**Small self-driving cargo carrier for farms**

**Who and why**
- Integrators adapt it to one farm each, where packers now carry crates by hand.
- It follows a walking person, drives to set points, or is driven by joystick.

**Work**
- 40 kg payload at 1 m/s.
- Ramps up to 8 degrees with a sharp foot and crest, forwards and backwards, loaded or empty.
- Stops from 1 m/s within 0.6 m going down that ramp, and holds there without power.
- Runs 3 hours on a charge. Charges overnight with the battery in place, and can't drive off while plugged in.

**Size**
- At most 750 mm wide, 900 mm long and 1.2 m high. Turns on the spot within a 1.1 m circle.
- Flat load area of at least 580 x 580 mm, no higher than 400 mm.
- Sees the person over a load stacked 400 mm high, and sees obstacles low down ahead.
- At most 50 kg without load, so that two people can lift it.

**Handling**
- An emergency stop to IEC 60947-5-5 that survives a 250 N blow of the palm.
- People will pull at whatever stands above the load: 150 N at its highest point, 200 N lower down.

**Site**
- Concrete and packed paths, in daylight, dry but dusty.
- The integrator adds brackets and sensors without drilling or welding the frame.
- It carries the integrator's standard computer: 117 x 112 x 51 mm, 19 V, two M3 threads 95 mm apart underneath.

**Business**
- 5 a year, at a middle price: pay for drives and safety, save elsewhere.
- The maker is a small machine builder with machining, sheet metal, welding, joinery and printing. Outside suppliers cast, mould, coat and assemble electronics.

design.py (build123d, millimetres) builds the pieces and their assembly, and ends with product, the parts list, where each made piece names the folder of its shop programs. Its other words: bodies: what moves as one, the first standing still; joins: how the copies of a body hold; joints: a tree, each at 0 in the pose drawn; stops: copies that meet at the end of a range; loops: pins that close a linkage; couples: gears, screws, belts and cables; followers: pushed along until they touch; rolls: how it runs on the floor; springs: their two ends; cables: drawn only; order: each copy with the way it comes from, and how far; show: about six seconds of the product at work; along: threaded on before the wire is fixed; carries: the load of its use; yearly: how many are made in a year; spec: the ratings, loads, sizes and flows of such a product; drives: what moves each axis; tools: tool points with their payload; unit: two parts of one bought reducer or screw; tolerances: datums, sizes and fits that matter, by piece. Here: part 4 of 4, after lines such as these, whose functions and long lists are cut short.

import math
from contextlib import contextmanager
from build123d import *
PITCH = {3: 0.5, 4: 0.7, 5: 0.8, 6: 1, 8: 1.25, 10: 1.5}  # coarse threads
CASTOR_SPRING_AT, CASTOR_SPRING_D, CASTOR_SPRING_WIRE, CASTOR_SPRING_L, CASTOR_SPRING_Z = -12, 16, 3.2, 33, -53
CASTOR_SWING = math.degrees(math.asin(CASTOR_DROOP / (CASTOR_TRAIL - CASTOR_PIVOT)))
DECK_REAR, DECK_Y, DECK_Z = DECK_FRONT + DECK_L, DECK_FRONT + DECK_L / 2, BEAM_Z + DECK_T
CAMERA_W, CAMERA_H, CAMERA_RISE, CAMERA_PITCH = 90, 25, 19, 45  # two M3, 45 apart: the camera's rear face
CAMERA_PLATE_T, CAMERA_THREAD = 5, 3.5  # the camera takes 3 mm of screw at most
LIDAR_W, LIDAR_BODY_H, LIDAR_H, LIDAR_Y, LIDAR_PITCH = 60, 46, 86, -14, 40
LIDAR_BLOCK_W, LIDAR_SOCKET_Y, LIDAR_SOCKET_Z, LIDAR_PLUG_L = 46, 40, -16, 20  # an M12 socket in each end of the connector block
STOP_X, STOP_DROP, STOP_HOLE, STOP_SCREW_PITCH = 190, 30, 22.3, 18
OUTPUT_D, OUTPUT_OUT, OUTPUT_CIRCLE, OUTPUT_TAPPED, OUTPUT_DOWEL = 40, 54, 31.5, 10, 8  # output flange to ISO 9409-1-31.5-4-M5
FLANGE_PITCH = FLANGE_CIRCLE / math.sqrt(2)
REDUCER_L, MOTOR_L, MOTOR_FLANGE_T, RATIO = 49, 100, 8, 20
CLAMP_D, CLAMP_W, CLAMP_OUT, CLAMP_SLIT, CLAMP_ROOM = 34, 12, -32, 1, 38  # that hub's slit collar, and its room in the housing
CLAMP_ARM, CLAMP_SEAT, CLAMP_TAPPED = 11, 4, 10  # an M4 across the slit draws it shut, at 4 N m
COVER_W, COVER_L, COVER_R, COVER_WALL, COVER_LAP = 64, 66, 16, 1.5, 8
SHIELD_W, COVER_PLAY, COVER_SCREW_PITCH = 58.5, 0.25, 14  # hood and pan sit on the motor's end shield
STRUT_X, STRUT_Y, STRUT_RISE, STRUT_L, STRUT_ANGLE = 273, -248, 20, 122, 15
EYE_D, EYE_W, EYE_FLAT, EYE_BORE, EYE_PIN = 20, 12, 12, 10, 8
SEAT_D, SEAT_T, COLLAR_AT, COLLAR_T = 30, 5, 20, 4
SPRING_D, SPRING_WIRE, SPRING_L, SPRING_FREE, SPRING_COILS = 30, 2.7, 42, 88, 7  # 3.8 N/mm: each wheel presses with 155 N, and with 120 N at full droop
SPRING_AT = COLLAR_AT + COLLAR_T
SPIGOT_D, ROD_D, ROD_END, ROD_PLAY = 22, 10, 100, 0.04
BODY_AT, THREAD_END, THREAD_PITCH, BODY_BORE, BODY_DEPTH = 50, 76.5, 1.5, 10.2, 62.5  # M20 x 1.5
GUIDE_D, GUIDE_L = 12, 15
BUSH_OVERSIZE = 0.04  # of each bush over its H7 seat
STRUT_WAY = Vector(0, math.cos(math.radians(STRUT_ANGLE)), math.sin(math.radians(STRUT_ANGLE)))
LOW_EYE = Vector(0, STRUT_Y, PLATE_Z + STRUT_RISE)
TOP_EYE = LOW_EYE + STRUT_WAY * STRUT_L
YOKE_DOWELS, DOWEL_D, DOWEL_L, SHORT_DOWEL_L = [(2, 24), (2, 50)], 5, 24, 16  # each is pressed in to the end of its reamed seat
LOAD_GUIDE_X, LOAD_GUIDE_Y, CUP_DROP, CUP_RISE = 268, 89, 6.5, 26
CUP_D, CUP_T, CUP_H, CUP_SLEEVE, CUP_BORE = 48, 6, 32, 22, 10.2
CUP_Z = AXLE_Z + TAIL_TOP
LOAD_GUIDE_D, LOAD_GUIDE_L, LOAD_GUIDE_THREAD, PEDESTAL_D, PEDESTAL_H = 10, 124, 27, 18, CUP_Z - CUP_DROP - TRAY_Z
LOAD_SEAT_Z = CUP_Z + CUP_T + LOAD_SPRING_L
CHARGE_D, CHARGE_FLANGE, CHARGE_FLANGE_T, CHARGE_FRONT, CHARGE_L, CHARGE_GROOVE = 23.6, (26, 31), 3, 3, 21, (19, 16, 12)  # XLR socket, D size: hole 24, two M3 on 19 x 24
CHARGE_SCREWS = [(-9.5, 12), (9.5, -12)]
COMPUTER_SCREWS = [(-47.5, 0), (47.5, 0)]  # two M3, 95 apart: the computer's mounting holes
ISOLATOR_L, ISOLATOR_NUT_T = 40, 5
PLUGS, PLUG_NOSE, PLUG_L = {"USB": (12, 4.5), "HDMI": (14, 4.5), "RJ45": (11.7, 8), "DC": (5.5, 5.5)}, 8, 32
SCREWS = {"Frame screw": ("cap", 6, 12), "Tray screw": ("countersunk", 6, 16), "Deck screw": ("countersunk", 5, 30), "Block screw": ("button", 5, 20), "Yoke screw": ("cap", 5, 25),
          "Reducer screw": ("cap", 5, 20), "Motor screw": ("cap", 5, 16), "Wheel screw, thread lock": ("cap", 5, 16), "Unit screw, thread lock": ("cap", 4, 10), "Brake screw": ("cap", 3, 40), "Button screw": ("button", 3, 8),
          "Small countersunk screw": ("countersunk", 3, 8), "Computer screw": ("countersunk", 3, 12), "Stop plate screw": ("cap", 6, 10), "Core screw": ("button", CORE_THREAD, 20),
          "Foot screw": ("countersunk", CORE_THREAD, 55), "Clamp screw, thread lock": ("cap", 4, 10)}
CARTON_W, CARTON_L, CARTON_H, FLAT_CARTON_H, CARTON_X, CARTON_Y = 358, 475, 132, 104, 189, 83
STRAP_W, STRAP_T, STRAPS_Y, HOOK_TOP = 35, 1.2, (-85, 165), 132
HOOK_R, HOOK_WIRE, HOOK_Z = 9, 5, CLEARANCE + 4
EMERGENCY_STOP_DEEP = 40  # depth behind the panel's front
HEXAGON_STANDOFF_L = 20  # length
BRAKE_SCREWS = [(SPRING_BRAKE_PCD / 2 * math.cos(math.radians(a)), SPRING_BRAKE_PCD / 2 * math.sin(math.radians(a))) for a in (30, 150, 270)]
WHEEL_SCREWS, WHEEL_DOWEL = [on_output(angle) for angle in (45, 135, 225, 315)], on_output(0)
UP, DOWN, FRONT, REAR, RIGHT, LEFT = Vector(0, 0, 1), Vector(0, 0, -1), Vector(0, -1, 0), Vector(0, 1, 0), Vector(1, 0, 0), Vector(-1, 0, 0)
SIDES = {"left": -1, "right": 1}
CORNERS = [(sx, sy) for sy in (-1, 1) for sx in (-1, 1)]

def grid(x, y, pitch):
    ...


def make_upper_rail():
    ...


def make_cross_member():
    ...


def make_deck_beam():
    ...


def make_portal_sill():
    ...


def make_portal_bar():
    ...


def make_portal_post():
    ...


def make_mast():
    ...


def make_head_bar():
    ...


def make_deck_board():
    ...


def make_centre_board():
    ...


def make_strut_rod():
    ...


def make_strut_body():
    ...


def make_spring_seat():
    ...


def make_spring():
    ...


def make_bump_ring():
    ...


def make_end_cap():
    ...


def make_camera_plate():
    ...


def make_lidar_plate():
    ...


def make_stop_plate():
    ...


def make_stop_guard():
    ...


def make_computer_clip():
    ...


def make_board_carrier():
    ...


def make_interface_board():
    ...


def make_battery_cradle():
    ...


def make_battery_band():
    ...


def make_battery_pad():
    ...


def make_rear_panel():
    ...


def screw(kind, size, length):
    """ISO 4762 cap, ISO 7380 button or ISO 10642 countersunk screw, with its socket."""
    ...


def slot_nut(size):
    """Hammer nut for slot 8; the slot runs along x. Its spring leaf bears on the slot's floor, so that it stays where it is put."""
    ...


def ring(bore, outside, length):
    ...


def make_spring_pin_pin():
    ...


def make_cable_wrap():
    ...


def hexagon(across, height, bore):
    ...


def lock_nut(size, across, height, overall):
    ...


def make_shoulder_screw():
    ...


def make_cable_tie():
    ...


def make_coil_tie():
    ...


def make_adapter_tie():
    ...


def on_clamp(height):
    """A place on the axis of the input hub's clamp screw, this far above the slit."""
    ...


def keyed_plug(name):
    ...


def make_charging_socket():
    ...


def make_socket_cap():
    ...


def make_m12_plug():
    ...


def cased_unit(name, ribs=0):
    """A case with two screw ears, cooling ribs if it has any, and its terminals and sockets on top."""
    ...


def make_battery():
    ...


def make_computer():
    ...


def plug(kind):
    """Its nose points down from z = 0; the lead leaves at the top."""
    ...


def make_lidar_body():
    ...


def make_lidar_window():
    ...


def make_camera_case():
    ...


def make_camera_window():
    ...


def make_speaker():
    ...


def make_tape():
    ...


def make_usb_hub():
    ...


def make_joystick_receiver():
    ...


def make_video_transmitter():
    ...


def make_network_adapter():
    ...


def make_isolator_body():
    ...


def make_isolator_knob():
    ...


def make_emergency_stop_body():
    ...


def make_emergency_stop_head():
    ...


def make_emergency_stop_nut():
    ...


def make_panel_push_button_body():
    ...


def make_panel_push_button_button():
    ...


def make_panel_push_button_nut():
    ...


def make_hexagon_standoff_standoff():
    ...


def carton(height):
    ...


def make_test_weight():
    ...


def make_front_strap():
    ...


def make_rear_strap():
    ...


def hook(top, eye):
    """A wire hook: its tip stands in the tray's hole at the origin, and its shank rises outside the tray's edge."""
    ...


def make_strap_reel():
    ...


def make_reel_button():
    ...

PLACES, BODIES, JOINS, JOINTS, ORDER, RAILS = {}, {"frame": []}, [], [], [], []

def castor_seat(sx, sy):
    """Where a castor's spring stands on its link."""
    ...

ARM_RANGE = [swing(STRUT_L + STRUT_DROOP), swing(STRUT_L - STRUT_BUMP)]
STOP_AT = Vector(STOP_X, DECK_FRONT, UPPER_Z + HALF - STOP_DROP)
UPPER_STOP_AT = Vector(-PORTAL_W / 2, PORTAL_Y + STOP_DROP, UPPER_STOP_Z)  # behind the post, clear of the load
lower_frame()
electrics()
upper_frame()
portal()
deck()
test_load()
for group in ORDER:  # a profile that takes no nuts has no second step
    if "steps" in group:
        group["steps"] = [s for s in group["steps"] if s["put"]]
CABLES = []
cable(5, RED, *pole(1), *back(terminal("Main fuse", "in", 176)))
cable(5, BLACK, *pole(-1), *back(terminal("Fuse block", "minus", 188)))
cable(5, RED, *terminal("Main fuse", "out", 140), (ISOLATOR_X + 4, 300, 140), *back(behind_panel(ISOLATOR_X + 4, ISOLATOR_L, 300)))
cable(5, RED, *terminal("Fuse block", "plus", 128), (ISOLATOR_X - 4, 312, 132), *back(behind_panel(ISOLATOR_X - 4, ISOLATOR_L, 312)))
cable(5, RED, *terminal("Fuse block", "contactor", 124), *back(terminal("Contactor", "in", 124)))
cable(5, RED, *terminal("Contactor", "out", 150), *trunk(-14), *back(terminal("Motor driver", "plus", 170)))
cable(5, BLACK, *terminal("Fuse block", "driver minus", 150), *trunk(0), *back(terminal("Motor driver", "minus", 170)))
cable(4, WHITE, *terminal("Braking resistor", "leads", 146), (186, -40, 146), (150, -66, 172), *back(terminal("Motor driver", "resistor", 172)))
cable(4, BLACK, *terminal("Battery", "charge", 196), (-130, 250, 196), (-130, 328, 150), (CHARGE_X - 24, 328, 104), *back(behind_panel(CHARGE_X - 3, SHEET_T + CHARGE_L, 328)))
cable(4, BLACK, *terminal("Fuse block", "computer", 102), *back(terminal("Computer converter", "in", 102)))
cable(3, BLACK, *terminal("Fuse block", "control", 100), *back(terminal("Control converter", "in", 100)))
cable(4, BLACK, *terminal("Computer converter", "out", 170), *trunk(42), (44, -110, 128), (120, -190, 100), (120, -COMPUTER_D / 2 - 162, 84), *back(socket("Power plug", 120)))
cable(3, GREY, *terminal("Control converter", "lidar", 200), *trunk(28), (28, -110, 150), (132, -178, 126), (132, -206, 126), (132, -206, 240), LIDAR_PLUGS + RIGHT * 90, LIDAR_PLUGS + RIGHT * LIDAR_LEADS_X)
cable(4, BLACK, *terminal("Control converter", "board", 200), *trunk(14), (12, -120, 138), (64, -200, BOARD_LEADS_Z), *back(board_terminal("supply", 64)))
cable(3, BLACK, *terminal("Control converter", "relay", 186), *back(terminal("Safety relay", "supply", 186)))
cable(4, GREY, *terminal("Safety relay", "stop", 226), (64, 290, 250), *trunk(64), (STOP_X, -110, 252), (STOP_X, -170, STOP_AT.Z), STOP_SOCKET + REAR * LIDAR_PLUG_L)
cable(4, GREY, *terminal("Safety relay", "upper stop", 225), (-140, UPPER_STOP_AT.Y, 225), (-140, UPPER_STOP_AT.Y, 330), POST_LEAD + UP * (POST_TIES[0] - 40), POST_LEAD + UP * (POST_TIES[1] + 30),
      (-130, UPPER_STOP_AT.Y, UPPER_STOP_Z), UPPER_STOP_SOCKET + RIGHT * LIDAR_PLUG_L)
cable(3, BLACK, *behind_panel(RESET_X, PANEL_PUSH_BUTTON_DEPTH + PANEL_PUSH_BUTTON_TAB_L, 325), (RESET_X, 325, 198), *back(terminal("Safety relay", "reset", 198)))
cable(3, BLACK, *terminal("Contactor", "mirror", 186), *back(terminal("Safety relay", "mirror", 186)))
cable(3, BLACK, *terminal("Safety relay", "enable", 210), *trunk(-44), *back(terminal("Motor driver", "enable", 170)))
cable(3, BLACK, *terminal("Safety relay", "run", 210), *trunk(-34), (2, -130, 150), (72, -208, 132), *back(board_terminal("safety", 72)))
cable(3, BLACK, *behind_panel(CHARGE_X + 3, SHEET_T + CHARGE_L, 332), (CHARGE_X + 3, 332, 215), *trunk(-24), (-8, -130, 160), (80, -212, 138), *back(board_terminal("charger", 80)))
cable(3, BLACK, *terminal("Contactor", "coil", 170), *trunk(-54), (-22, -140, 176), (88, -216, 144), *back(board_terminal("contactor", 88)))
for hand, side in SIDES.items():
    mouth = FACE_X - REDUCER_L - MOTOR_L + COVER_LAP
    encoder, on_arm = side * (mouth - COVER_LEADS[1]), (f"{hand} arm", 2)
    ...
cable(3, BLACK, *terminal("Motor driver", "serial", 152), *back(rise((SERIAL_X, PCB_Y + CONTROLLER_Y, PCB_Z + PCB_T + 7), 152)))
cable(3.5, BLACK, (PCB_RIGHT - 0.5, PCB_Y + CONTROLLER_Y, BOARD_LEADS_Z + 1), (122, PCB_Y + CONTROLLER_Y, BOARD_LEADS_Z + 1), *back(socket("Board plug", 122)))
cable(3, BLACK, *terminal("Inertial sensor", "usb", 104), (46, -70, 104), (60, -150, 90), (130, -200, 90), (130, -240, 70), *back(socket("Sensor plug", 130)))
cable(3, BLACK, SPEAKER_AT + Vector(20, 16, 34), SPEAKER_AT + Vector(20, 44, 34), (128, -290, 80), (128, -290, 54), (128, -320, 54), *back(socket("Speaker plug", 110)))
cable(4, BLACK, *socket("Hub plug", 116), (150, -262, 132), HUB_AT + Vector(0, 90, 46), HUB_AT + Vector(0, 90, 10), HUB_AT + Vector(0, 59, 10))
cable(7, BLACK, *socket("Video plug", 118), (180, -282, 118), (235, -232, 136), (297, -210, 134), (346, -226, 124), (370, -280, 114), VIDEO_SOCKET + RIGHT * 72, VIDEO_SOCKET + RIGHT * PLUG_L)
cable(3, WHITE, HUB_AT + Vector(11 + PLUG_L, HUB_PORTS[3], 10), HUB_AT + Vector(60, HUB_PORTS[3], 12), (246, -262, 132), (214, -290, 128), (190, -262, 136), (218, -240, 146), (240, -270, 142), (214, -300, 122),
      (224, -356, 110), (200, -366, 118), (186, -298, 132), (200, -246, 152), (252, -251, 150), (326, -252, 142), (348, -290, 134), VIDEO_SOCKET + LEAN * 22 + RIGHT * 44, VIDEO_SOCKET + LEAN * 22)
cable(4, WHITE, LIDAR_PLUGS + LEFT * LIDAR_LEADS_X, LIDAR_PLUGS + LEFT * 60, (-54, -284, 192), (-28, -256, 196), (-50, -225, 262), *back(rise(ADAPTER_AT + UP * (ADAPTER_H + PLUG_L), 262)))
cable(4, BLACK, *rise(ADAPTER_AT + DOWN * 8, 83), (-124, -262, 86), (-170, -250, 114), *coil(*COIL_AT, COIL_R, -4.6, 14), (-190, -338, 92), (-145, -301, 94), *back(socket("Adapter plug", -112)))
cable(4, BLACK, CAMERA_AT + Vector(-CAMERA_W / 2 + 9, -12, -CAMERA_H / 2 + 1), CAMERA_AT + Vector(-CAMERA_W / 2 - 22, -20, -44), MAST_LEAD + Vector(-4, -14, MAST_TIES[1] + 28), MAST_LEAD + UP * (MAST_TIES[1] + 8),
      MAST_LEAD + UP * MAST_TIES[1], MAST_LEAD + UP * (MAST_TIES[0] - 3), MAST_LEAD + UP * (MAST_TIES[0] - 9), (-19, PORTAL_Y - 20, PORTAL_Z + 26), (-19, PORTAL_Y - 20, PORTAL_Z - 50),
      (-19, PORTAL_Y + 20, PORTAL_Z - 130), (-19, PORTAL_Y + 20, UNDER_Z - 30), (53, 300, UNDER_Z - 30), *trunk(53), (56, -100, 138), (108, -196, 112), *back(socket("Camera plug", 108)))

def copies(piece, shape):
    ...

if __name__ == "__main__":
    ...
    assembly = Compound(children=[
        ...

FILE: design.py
        *copies("Strut body", make_strut_body()),  # Strut body
        *copies("Eye bush", ring(EYE_PIN + 0.02, EYE_BORE + BUSH_OVERSIZE, EYE_W)),  # Eye bush
        *copies("Guide bush", ring(ROD_D, GUIDE_D + BUSH_OVERSIZE, GUIDE_L)),  # Guide bush
        *copies("Spring seat", make_spring_seat()),  # Spring seat
        *copies("Spring", make_spring()),  # Spring
        *copies("Strut rod", make_strut_rod()),  # Strut rod
        *copies("Bump ring", make_bump_ring()),  # Bump ring
        *copies("Cross pin", make_spring_pin_pin()),  # Cross pin
        *copies("Shoulder screw", make_shoulder_screw()),  # Shoulder screw
        *copies("Lock nut", lock_nut(6, 10, 5.2, 7)),  # Lock nut
        *copies("Motor driver", cased_unit("Motor driver")),  # Motor driver
        *copies("Inertial sensor", cased_unit("Inertial sensor")),  # Inertial sensor
        *copies("Main fuse", cased_unit("Main fuse")),  # Main fuse
        *copies("Fuse block", cased_unit("Fuse block")),  # Fuse block
        *copies("Contactor", cased_unit("Contactor")),  # Contactor
        *copies("Computer converter", cased_unit("Computer converter", 7)),  # Computer converter
        *copies("Control converter", cased_unit("Control converter", 7)),  # Control converter
        *copies("Safety relay", cased_unit("Safety relay")),  # Safety relay
        *copies("Braking resistor", cased_unit("Braking resistor", 7)),  # Braking resistor
        *copies("Motor plug", keyed_plug("Motor plug")),  # Motor plug
        *copies("Encoder plug", keyed_plug("Encoder plug")),  # Encoder plug
        *copies("Enable plug", keyed_plug("Enable plug")),  # Enable plug
        *copies("Serial plug", keyed_plug("Serial plug")),  # Serial plug
        *copies("Battery plug", keyed_plug("Battery plug")),  # Battery plug
        *copies("Charge plug", keyed_plug("Charge plug")),  # Charge plug
        *copies("Battery cradle", make_battery_cradle()),  # Battery cradle
        *copies("Battery", make_battery()),  # Battery
        *copies("Battery band", make_battery_band()),  # Battery band
        *copies("Battery pad", make_battery_pad()),  # Battery pad
        *copies("Cable wrap", make_cable_wrap()),  # Cable wrap
        *copies("Rear panel", make_rear_panel()),  # Rear panel
        *copies("Isolator body", make_isolator_body()),  # Isolator body
        *copies("Isolator knob", make_isolator_knob()),  # Isolator knob
        *copies("Isolator nut", hexagon(27, ISOLATOR_NUT_T, 22)),  # Isolator nut
        *copies("Reset switch", make_panel_push_button_body()),  # Reset switch
        *copies("Reset button", make_panel_push_button_button()),  # Reset button
        *copies("Reset nut", make_panel_push_button_nut()),  # Reset nut
        *copies("Charging socket", make_charging_socket()),  # Charging socket
        *copies("Socket cap", make_socket_cap()),  # Socket cap
        *copies("Computer", make_computer()),  # Computer
        *copies("Computer screw", screw(*SCREWS["Computer screw"])),  # Computer screw
        *copies("Computer clip", make_computer_clip()),  # Computer clip
        *copies("Mounting tape", make_tape()),  # Mounting tape
        *copies("Board carrier", make_board_carrier()),  # Board carrier
        *copies("Standoff", make_hexagon_standoff_standoff()),  # Standoff
        *copies("Small countersunk screw", screw(*SCREWS["Small countersunk screw"])),  # Small countersunk screw
        *copies("Interface board", make_interface_board()),  # Interface board
        *copies("Power plug", plug("DC")),  # Power plug
        *copies("Speaker plug", plug("USB")),  # Speaker plug
        *copies("Sensor plug", plug("USB")),  # Sensor plug
        *copies("Adapter plug", plug("USB")),  # Adapter plug
        *copies("Hub plug", plug("USB")),  # Hub plug
        *copies("Camera plug", plug("USB")),  # Camera plug
        *copies("Video plug", plug("HDMI")),  # Video plug
        *copies("Board plug", plug("USB")),  # Board plug
        *copies("Speaker", make_speaker()),  # Speaker
        *copies("USB hub", make_usb_hub()),  # USB hub
        *copies("Joystick receiver", make_joystick_receiver()),  # Joystick receiver
        *copies("Transmitter plug", plug("USB")),  # Transmitter plug
        *copies("Video transmitter", make_video_transmitter()),  # Video transmitter
        *copies("Network adapter", make_network_adapter()),  # Network adapter
        *copies("Network plug", plug("RJ45")),  # Network plug
        *copies("Adapter tie", make_adapter_tie()),  # Adapter tie
        *copies("Cable tie", make_cable_tie()),  # Cable tie
        *copies("Coil tie", make_coil_tie()),  # Coil tie
        *copies("Upper rail", make_upper_rail()),  # Upper rail
        *copies("Cross member", make_cross_member()),  # Cross member
        *copies("Lidar plate", make_lidar_plate()),  # Lidar plate
        *copies("Lidar body", make_lidar_body()),  # Lidar body
        *copies("Lidar window", make_lidar_window()),  # Lidar window
        *copies("M12 plug", make_m12_plug()),  # M12 plug
        *copies("Deck beam", make_deck_beam()),  # Deck beam
        *copies("Stop plate", make_stop_plate()),  # Stop plate
        *copies("Stop plate screw", screw(*SCREWS["Stop plate screw"])),  # Stop plate screw
        *copies("Stop guard", make_stop_guard()),  # Stop guard
        *copies("Stop button body", make_emergency_stop_body()),  # Stop button body
        *copies("Stop button head", make_emergency_stop_head()),  # Stop button head
        *copies("Stop button nut", make_emergency_stop_nut()),  # Stop button nut
        *copies("Portal sill", make_portal_sill()),  # Portal sill
        *copies("Core screw", screw(*SCREWS["Core screw"])),  # Core screw
        *copies("Portal post", make_portal_post()),  # Portal post
        *copies("Portal bar", make_portal_bar()),  # Portal bar
        *copies("Mast", make_mast()),  # Mast
        *copies("Head bar", make_head_bar()),  # Head bar
        *copies("End cap", make_end_cap()),  # End cap
        *copies("Camera plate", make_camera_plate()),  # Camera plate
        *copies("Camera case", make_camera_case()),  # Camera case
        *copies("Camera window", make_camera_window()),  # Camera window
        *copies("Centre board", make_centre_board()),  # Centre board
        *copies("Slot nut M5", slot_nut(5)),  # Slot nut M5
        *copies("Deck screw", screw(*SCREWS["Deck screw"])),  # Deck screw
        *copies("Deck board", make_deck_board()),  # Deck board
        *copies("Flat carton", carton(FLAT_CARTON_H)),  # Flat carton
        *copies("Carton", carton(CARTON_H)),  # Carton
        *copies("Test weight", make_test_weight()),  # Test weight
        *copies("Strap reel", make_strap_reel()),  # Strap reel
        *copies("Reel button", make_reel_button()),  # Reel button
        *copies("Front hook", hook(HOOK_TOP - HOOK_Z, True)),  # Front hook
        *copies("Rear hook", hook(HOOK_TOP - HOOK_Z, True)),  # Rear hook
        *copies("Front strap", make_front_strap()),  # Front strap
        *copies("Rear strap", make_rear_strap()),  # Rear strap
    ])


def made(folder, material, finish, **more):
    return {"folder": folder, "material": material, "finish": finish, **more}


def bought(name, finish, grams, material=None, **more):
    return {"bought": name, "finish": finish, "grams": grams, **({"material": material} if material else {}), **more}


def threads(size, starts, run, male=False, pitch=None):
    return [{"male": male, "d": size, "pitch": pitch or PITCH[size], "from": list(start), "to": list(Vector(start) + Vector(run))} for start in starts]


STANDARD = {"cap": "ISO4762", "button": "ISO7380", "countersunk": "ISO10642"}
BRIGHT, EXTRUDED, PLATE, SHEET = "anodised aluminium", "aluminium 6063-T6", "aluminium 6061-T6", "aluminium 5052-H32"
REDUCER = "planetary wheel gearbox 64, two stages, 20:1, 30 N m, output flange ISO 9409-1-31.5 on two sealed bearings for 2000 N at the tread, lip seal"
MOTOR = "brushless motor 60, 24 V 200 W, 3000 rpm, 0.64 N m, Hall sensors, rear shaft"
BRAKE = "spring-applied brake 1 N m, 24 V, bore 8, 56 x 29, with latching release lever and its switch"
ENCODER = "incremental encoder kit, 1000 lines, 5 V, bore 8, with steel sleeves in its flange"
CASTOR = "low spring-loaded swivel castor, top plate 95 x 64, 60 x 26 polyurethane, 60 kg, 8 mm of travel from 4 to 60 N on a spring of wire 3.2, 16 across, 5 coils, free length 35.2, on a guide bolt that limits the droop"
STOP = "emergency stop button 22 mm, 40 mm head, twist release, 2 NC, M12 socket"
ISOLATOR = "battery isolator switch 22 mm, 48 V 50 A"
RESET = "panel push button 16 mm, momentary, raised, 3 A"
LIDAR = "2D lidar scanner, 270 degrees, 10 m, 24 V 4 W, Ethernet"
CAMERA = "stereo depth camera 90 x 25 x 25, USB 3, 5 V 3.5 W"
REEL_STRAP, HOOK_STRAP = "retractable ratchet tie-down strap 35 mm with hooks", "tie-down strap 35 mm with hooks"
FLANGE_SCREWS = grid(0, 0, (FLANGE_PITCH, FLANGE_PITCH))

product = {
    "name": "Person-following farm cargo robot, two-wheel drive",
    "yearly": 5,
    "pieces": {
        **{name: made(name.lower().replace(" ", "_"), EXTRUDED, BRIGHT)
           for name in ("Cross rail", "Lower rail", "Upright", "Upper rail", "Cross member", "Deck beam", "Portal sill", "Portal bar", "Portal post", "Mast", "Head bar")},
        **{name: made(name.lower().replace(" ", "_"), PLATE, BRIGHT)
           for name in ("Tray", "Corner plate A", "Corner plate B", "Pivot block", "Left yoke", "Right yoke", "Left motor bracket", "Right motor bracket", "Clevis", "Wheel hub", "Camera plate")},
        **{name: made(name.lower().replace(" ", "_"), SHEET, BRIGHT) for name in ("Fender", "Stop plate", "Computer clip", "Battery cradle", "Battery band", "Rear panel")},
        "Deck board": made("deck_board", "pine", "pine"),
        "Centre board": made("centre_board", "pine", "pine"),
        "Pivot pin": made("pivot_pin", "alloy steel 42CrMo4", "blackened steel"),
        "Strut rod": made("strut_rod", "stainless steel 303", "stainless steel"),
        "Strut body": made("strut_body", PLATE, BRIGHT, threads=threads(EYE_D, [(0, 0, BODY_AT - STRUT_L)], (0, 0, THREAD_END - BODY_AT), True, THREAD_PITCH)),
        "Spring seat": made("spring_seat", "stainless steel 303", "stainless steel", threads=threads(EYE_D, [(0, 0, 0)], (0, 0, SEAT_T), False, THREAD_PITCH)),
        "Load guide": made("load_guide", "stainless steel 303", "stainless steel", threads=threads(LOAD_GUIDE_D, [(0, 0, LOAD_GUIDE_L)], (0, 0, -LOAD_GUIDE_THREAD), True)),
        "Load cup": made("load_cup", "acetal (POM)", "black plastic"),
        "Load seat": made("load_seat", "stainless steel 303", "stainless steel"),
        "Load spring": made("load_spring", "spring steel", "#6f9a58 paint"),
        "Spring": made("spring", "spring steel", "#6f9a58 paint"),
        "Bump ring": made("bump_ring", "rubber NR", "black rubber"),
        "Tyre": made("tyre", "rubber NR", "#2b3160 rubber"),
        "Brake hood": made("brake_hood", "PA12", "black plastic"),
        "Brake pan": made("brake_pan", "PA12", "black plastic"),
        "End cap": made("end_cap", "ASA", "#f0d010 plastic"),
        "Stop guard": made("stop_guard", "ASA", "#f5d312 plastic"),
        "Lidar plate": made("lidar_plate", PLATE, "#3c4250 paint"),
        "Board carrier": made("board_carrier", "ABS", "black plastic"),
        "Interface board": made("interface_board", "FR4", "black"),
        "Battery pad": made("battery_pad", "foam", "black foam"),

        **{name: {"bought": f"{STANDARD[kind]} M{size}x{length}", "finish": "zinc steel"} for name, (kind, size, length) in SCREWS.items()},
        **{f"Slot nut M{size}": bought(f"hammer nut with spring leaf for profile 30, slot 8, M{size}, steel", "zinc steel", 3.4, "mild steel", threads=threads(size, [(0, 0, 1.6)], (0, 0, -5.8))) for size in (5, 6)},
        "Set screw": {"bought": "ISO4026 M5x10"},
        "Lock nut": {"bought": "ISO7040 M6"},
        "Load nut": {"bought": "ISO7040 M10"},
        "Dowel": {"bought": f"ISO2338 {DOWEL_D}x{DOWEL_L}"},
        "Short dowel": {"bought": f"ISO2338 {DOWEL_D}x{SHORT_DOWEL_L}"},
        "Wheel dowel": bought("diamond locating pin 5 x 14, shank p6, head f7, hardened steel", "bright steel", 1.7, "steel"),
        "Cross pin": bought("slotted spring pin ISO 8752 4 x 20, heavy duty, 11.24 kN", "oiled spring steel", 1.2, "spring steel"),
        "Cable wrap": bought("hook-and-loop cable strip 20 x 200 with self-adhesive end pads", "black fabric", 3, "webbing"),
        "Corner bracket": bought("die-cast corner bracket 28 x 28 x 26 for profile 30", "aluminium", 20, "aluminium A380"),
        "Shoulder screw": bought("shoulder screw 8 x 30, M6, ISO 7379, stainless A2", "stainless steel", 19, "stainless steel 304", threads=threads(6, [(0, 0, 0)], (0, 0, -11), True)),
        "Pivot bush": bought("flanged sintered bush 12 x 18 x 12, flange 24 x 3", "bronze", 15, "sintered bronze"),
        "Eye bush": bought("wrapped composite bush 8 x 10 x 12", "bronze", 2.5, "bronze and PTFE on steel"),
        "Guide bush": bought("wrapped composite bush 10 x 12 x 15", "bronze", 4, "bronze and PTFE on steel"),
        "Circlip": bought("shaft circlip DIN 471 12 x 1, groove 11.5 x 1.1", "blackened steel", 0.5, "spring steel", flexible=True),
        "Standoff": bought("hexagon standoff M3 x 20, female-female, 5.5 across flats, brass", "brass", 3.5, "brass", threads=threads(3, [(0, 0, 0)], (0, 0, HEXAGON_STANDOFF_L))),
        **{name: bought("cable tie 3.6 x 200, nylon, 180 N", "white plastic", 1, "pa66", flexible=True) for name in ("Cable tie", "Adapter tie", "Coil tie")},

        "Castor plate": bought(CASTOR, "zinc steel", 170, "zinc steel"),
        "Castor fork": bought(CASTOR, "zinc steel", 168, "zinc steel"),
        "Castor link": bought(CASTOR, "zinc steel", 60, "zinc steel"),
        "Castor spring": bought(CASTOR, "zinc steel", 17, "spring steel"),
        "Castor wheel": bought(CASTOR, "#3d3028 rubber", 80, "polyurethane"),
        "Reducer housing": bought(REDUCER, "#8d9096 paint", 700, "steel", threads=threads(5, [(x, y, z) for x, y in FLANGE_SCREWS for z in (0, 11 - REDUCER_L)], (0, 0, -11))),
        "Reducer output": bought(REDUCER, "bright steel", 500, "steel", threads=threads(5, [(x, y, OUTPUT_OUT) for x, y in WHEEL_SCREWS], (0, 0, -OUTPUT_TAPPED))),
        "Reducer input": bought(REDUCER, "bright steel", 50, "steel", threads=threads(4, [on_clamp(-CLAMP_SLIT / 2).position], (0, -CLAMP_TAPPED, 0))),
        "Reducer plug": bought("rubber plug for an 8 mm hole, head 10 x 3", "black rubber", 0.5, "rubber NBR"),
        "Motor stator": bought(MOTOR, "black paint", 950, "steel", threads=threads(3, [(x, y, -MOTOR_L) for x, y in BRAKE_SCREWS], (0, 0, 12))
                               + [t for sx, sy in CORNERS for t in threads(3, [(sx * COVER_SCREW_PITCH / 2, sy * SHIELD_W / 2, COVER_LAP / 2 - MOTOR_L)], (0, -sy * 8, 0))]),
        "Motor rotor": bought(MOTOR, "bright steel", 400, "steel"),
        "Brake body": bought(BRAKE, "zinc steel", 254, "mild steel S235"),
        "Brake armature": bought(BRAKE, "nitrided grey steel", 51, "mild steel S235"),
        "Brake disc": bought(BRAKE, "black", 25, "steel hub, aluminium disc with linings"),
        "Brake lever": bought(BRAKE, "red paint", 11, "mild steel S235"),
        "Encoder housing": bought(ENCODER, "black plastic", 20, "PBT-GF30"),
        "Encoder sleeve": bought(ENCODER, "zinc steel", 0.1, "steel"),
        "Encoder disc": bought(ENCODER, "aluminium", 5, "aluminium"),

        "Battery": bought("lithium-ion battery pack 24 V 20 Ah, with protection board (BMS) and thermistor, 40 A, and a charge port with 5 A fuse that lets no current out", "#1d3f8f plastic", 4000),
        "Motor driver": bought("two-channel brushless motor driver 24 V, 2 x 15 A, 2 x 30 A peak, with precharge, brake chopper and safe torque off (STO) input", "#34363c paint", 750, "aluminium"),
        "Inertial sensor": bought("inertial sensor (IMU), USB, 5 V 0.3 W", "red paint", 25, "aluminium"),
        "Main fuse": bought("bolt-down fuse 30 A 32 V in its holder", "black plastic", 45),
        "Fuse block": bought("blade fuse block with negative bus, 32 V 60 A: 25 A, 5 A and 3 A", "black plastic", 150),
        "Contactor": bought("DC contactor 50 A with mirror contact, coil 24 V 4 W", "black plastic", 180),
        "Computer converter": bought("DC-DC converter 24 V to 19 V 5 A", "aluminium", 140, "aluminium"),
        "Control converter": bought("DC-DC buck-boost converter 18 to 32 V in, regulated 24 V 2 A out", "aluminium", 60, "aluminium"),
        "Safety relay": bought("safety relay 24 V 2 W, two channels with cross-fault detection, monitored reset, feedback loop, 2 force-guided contacts 6 A, on its rail with two link terminals", "#e3c51c plastic", 200),
        "Braking resistor": bought("aluminium-clad braking resistor 4.7 ohm 50 W", "#c9a227 anodised aluminium", 45, "aluminium"),
        "Computer": bought("small computer 117 x 112 x 51, 19 V 65 W", "#6c7082 paint", 650, "aluminium", threads=threads(3, [(x, y, 0) for x, y in COMPUTER_SCREWS], (0, 0, 6))),
        "Lidar body": bought(LIDAR, "#dcd7d2 paint", 200, "aluminium", threads=threads(3, [(side * LIDAR_PITCH / 2, -LIDAR_Y, 0) for side in (-1, 1)], (0, 0, -6))
                             + [t for side in (-1, 1) for t in threads(12, [(side * LIDAR_BLOCK_W / 2, LIDAR_SOCKET_Y, LIDAR_SOCKET_Z)], (-side * PLUG_NOSE, 0, 0), False, 1)]),
        "M12 plug": bought("keyed M12 plug, moulded on its lead", "black plastic", 12, threads=threads(12, [(0, 0, 0)], (0, 0, 1 - PLUG_NOSE), True, 1)),
        "Motor plug": bought("keyed latching plug, 3 poles of 30 A and 5 for signals, crimped on its lead", "green plastic", 12),
        "Encoder plug": bought("keyed latching plug, 6 poles of 1 A, crimped on its lead", "white plastic", 3),
        "Enable plug": bought("keyed latching plug, 4 poles of 1 A, crimped on its lead", "yellow plastic", 2),
        "Serial plug": bought("keyed latching plug, 3 poles of 1 A, crimped on its lead", "black plastic", 2),
        "Battery plug": bought("keyed latching battery plug, 2 poles of 50 A, crimped on its leads", "yellow plastic", 12),
        "Charge plug": bought("keyed latching plug, 2 poles of 10 A, crimped on its lead", "red plastic", 3),
        "Lidar window": bought(LIDAR, "black plastic", 50, "PC"),
        "Camera case": bought(CAMERA, "aluminium", 66, "aluminium", threads=threads(3, [(side * CAMERA_PITCH / 2, 0, 0) for side in (-1, 1)], (0, 0, CAMERA_THREAD))),
        "Camera window": bought(CAMERA, "black plastic", 6, "PC"),
        "Speaker": bought("USB speaker 5 V 3 W", "#2a2428 plastic", 110),
        "Mounting tape": bought("double-sided foam mounting tape 60 x 36", "white", 2, "foam"),
        "USB hub": bought("USB 3 hub, 4 ports, self-adhesive", "#26262a plastic", 60),
        "Joystick receiver": bought("USB receiver for a wireless joystick", "black plastic", 4),
        "Video transmitter": bought("wireless HDMI transmitter 5 V 4 W on a self-adhesive stand", "#e4e6f0 plastic", 90),
        "Network adapter": bought("USB to Ethernet adapter", "white plastic", 30),
        **{f"{lead} plug": bought("USB A plug, moulded on its lead", "black plastic", 8) for lead in ("Adapter", "Camera", "Speaker", "Sensor")},
        **{f"{lead} plug": bought("USB A plug, moulded on its lead", "white plastic", 8) for lead in ("Board", "Transmitter")},
        "Hub plug": bought("USB A plug, moulded on its lead", "#2a3f9a plastic", 8),
        "Video plug": bought("HDMI plug, moulded on its lead", "#2f7fd8 plastic", 10),
        "Power plug": bought("DC plug 5.5, moulded on its lead", "black plastic", 6),
        "Network plug": bought("RJ45 plug, moulded on its lead", "grey plastic", 6),
        "Stop button body": bought(STOP, "black plastic", 34, "pa6", threads=threads(22, [(0, 0, -0.5)], (0, 0, -12.5), True, 1.5) + threads(12, [(0, 0, -EMERGENCY_STOP_DEEP)], (0, 0, PLUG_NOSE), False, 1)),
        "Stop button head": bought(STOP, "#d8322a plastic", 14, "pa6"),
        "Stop button nut": bought(STOP, "grey plastic", 4, "pa6", threads=threads(22, [(0, 0, -2)], (0, 0, -6), False, 1.5)),
        "Isolator body": bought(ISOLATOR, "black plastic", 70, "pa6", threads=threads(22, [(0, 0, 0)], (0, 0, -12), True, 1.5)),
        "Isolator knob": bought(ISOLATOR, "red plastic", 8, "pa6"),
        "Isolator nut": bought(ISOLATOR, "nickel", 8, "brass", threads=threads(22, [(0, 0, 0)], (0, 0, ISOLATOR_NUT_T), False, 1.5)),
        "Reset switch": bought(RESET, "stainless steel", 13.7, "stainless steel 304", threads=threads(16, [(0, 0, 0)], (0, 0, -15), True, 1)),
        "Reset button": bought(RESET, "stainless steel", 2.3, "stainless steel 304"),
        "Reset nut": bought(RESET, "nickel", 2.4, "nickel brass", threads=threads(16, [(0, 0, -2)], (0, 0, -3), False, 1)),
        "Charging socket": bought("XLR panel socket, D size, 4 female contacts of 10 A, tapped M3", "nickel", 22, "zinc alloy, nickel plated", threads=threads(3, [(x, y, 0) for x, y in CHARGE_SCREWS], (0, 0, -CHARGE_FLANGE_T))),
        "Socket cap": bought("rubber dust cap for an XLR socket", "black rubber", 2, "rubber"),

        "Carton": bought("filled carton of 5 kg", "#c6a682", 5000, "card", prop=True),
        "Flat carton": bought("filled flat carton of 5 kg", "#c9b08a", 5000, "card", prop=True),
        "Test weight": bought("cast iron test weight 5 kg", "#9c3f22 paint", 5000, "cast iron", prop=True),
        "Front strap": bought(REEL_STRAP, "#2447c8 fabric", 70, "webbing", flexible=True, prop=True),
        "Front hook": bought(REEL_STRAP, "black paint", 25, "steel", prop=True),
        "Strap reel": bought(REEL_STRAP, "black plastic", 400, prop=True),
        "Reel button": bought(REEL_STRAP, "yellow plastic", 2, prop=True),
        "Rear strap": bought(HOOK_STRAP, "#2447c8 fabric", 70, "webbing", flexible=True, prop=True),
        "Rear hook": bought(HOOK_STRAP, "black paint", 25, "steel", prop=True),
    },
    "bodies": BODIES,

    "joins": JOINS,
    "joints": JOINTS,
    "loops": [{"between": [f"{hand} strut", f"{hand} arm"], "at": list(TOP_EYE + RIGHT * side * STRUT_X), "axis": list(RIGHT)} for hand, side in SIDES.items()],
    "stops": [stop for n, hand in enumerate(SIDES, 1) for stop in ({"joint": f"{hand} arm", "at": ARM_RANGE[0], "between": [f"Cross pin-{n}", f"Strut rod-{n}"]},
                                                                  {"joint": f"{hand} arm", "at": ARM_RANGE[1], "between": [f"Strut body-{n}", f"Bump ring-{n}"]},
                                                                  {"joint": f"{hand} load cup", "at": -CUP_DROP, "between": [f"Load cup-{n}", f"Load guide-{n}"]})]
    + [{"joint": f"castor link {n}", "at": angle, "between": [f"Castor link-{n}", f"Castor fork-{n}"]} for n in range(1, 5) for angle in (0, CASTOR_SWING)],
    "followers": [{"joint": f"{hand} load cup", "between": [f"Load cup-{n}", f"{hand.title()} motor bracket-1"], "toward": -1} for n, hand in enumerate(SIDES, 1)],
    "springs": [{"copy": f"Spring-{n}", "from": [f"{hand} strut rod", list(LOW_EYE + RIGHT * side * STRUT_X + STRUT_WAY * SPRING_AT)],
                 "to": [f"{hand} strut", list(LOW_EYE + RIGHT * side * STRUT_X + STRUT_WAY * (SPRING_AT + SPRING_L))]} for n, (hand, side) in enumerate(SIDES.items(), 1)]
    + [{"copy": f"Load spring-{n}", "from": [f"{hand} load cup", [side * LOAD_GUIDE_X, LOAD_GUIDE_Y, CUP_Z + CUP_T]], "to": ["frame", [side * LOAD_GUIDE_X, LOAD_GUIDE_Y, LOAD_SEAT_Z]]}
       for n, (hand, side) in enumerate(SIDES.items(), 1)]
    + [{"copy": f"Castor spring-{n}", "from": [f"castor link {n}", list(castor_seat(*place))], "to": [f"castor swivel {n}", list(castor_seat(*place) + UP * CASTOR_SPRING_L)]} for n, place in enumerate(CORNERS, 1)],
    "couples": [{"follows": f"{hand} rotor", "drive": f"{hand} wheel", "ratio": RATIO, "between": [f"Reducer input-{n}", f"Reducer output-{n}"], "unit": True} for n, hand in enumerate(SIDES, 1)],
    # The driver is set to speed up at 0.5 m/s2 and to slow down at 1 m/s2, and gives more torque only against a slope or a step.
    "drives": [{"joint": f"{hand} wheel", "by": [f"Motor stator-{n}", f"Motor rotor-{n}"], "rated": 10, "peak": 25, "speed": 900, "brake": True} for n, hand in enumerate(SIDES, 1)],
    "rolls": {"along": list(FRONT), "wheels": [[f"{hand} wheel", f"Tyre-{n}"] for n, hand in enumerate(SIDES, 1)] + [[f"castor wheel {n}", f"Castor wheel-{n}"] for n in range(1, 5)]},
    "carries": [{"on": ["Centre board-1"] + [f"Deck board-{n}" for n in range(1, 7)], "newtons": 400}],
    "tools": [{"on": "Centre board-1", "at": [0, DECK_Y, DECK_Z], "payload_kg": 40}],
    # Rails: the 24 V battery (40 A) feeds the 30 A main fuse, the isolator and the fuse block, on 6 mm2 wire. From the block:
    #   25 A: contactor, then the motor driver (2 x 15 A); its chopper feeds the braking resistor
    #   5 A: converter to 19 V 5 A, for the computer, whose USB sockets (5 V, 0.9 A each) feed camera, adapter, speaker, inertial sensor and hub; the hub feeds receiver and transmitter
    #   3 A: control converter, regulated 24 V 2 A, for the lidar (0.17 A; data by Ethernet to the adapter), the safety relay (0.1 A) and the interface board (1 A with brakes and contactor),
    #        which makes 5 V 0.5 A of its own, and is on the computer's USB and, by a serial lead, on the driver
    # Charging: poles 1 and 2 of the socket go to the pack's own charge port (4 A, fused 5 A), so it charges switched off and the socket is dead otherwise.
    #   The charger's plug bridges poles 3 and 4, which holds the contactor open (J3); so does either brake's release lever (J5, J6).
    # Each motor (phases and Hall sensors, 7 mm lead) and each encoder (5 V, 4 mm lead) has its own channel of the driver; each brake (24 V 0.38 A) has an output of the board.
    # Stop chain: each button has two contacts and a four-core lead. The link terminals beside the safety relay put the buttons in series, channel by channel. One of its contacts feeds the contactor's coil and both brakes (J2 to J4, J5, J6), the other the driver's STO input:
    #   either button cuts the drives twice over and drops the brakes. The relay restarts only as the reset button is let go, and only if the contactor's mirror contact shows it open.
    "cables": CABLES,
    "tolerances": {"together": [[f"{hand} yoke", f"{hand} motor bracket"] for hand in ("Left", "Right")]},
    "order": ORDER,
    "show": [{"move": {"roll": 150, **{f"castor swivel {n}": 180 for n in range(1, 5)}}, "seconds": 0.9}, {"move": {"roll": 750}, "seconds": 1.1},
             {"move": {"roll": 900, "left arm": 5}, "seconds": 0.4}, {"move": {"roll": 1050, "left arm": 0, "right arm": 5}, "seconds": 0.4}, {"move": {"roll": 1200, "right arm": 0}, "seconds": 0.6},
             {"move": {"roll": 1050, **{f"castor swivel {n}": 0 for n in range(1, 5)}}, "seconds": 0.9}, {"move": {"roll": 0}, "seconds": 1.8}],
    "spec": {"grams": 45000, "volts": 24, "watts": 130, "run_hours": 3,
             # A palm on each stop button, a hand that pulls the portal or the camera's head back, and half the loaded robot on one wheel at the crest of the ramp
             "loads": [{"on": "Stop plate-1", "newtons": 250, "way": list(REAR), "at": list(STOP_AT + DOWN * STOP_HOLE / 2)},
                       {"on": "Stop plate-2", "newtons": 250, "way": list(RIGHT), "at": list(UPPER_STOP_AT + REAR * STOP_HOLE / 2)}, {"on": "Portal bar-1", "newtons": 200, "way": list(REAR)},
                       {"on": "Head bar-1", "newtons": 150, "way": list(REAR)}, {"on": "Wheel hub-1", "newtons": 430, "way": list(UP)}]},
}
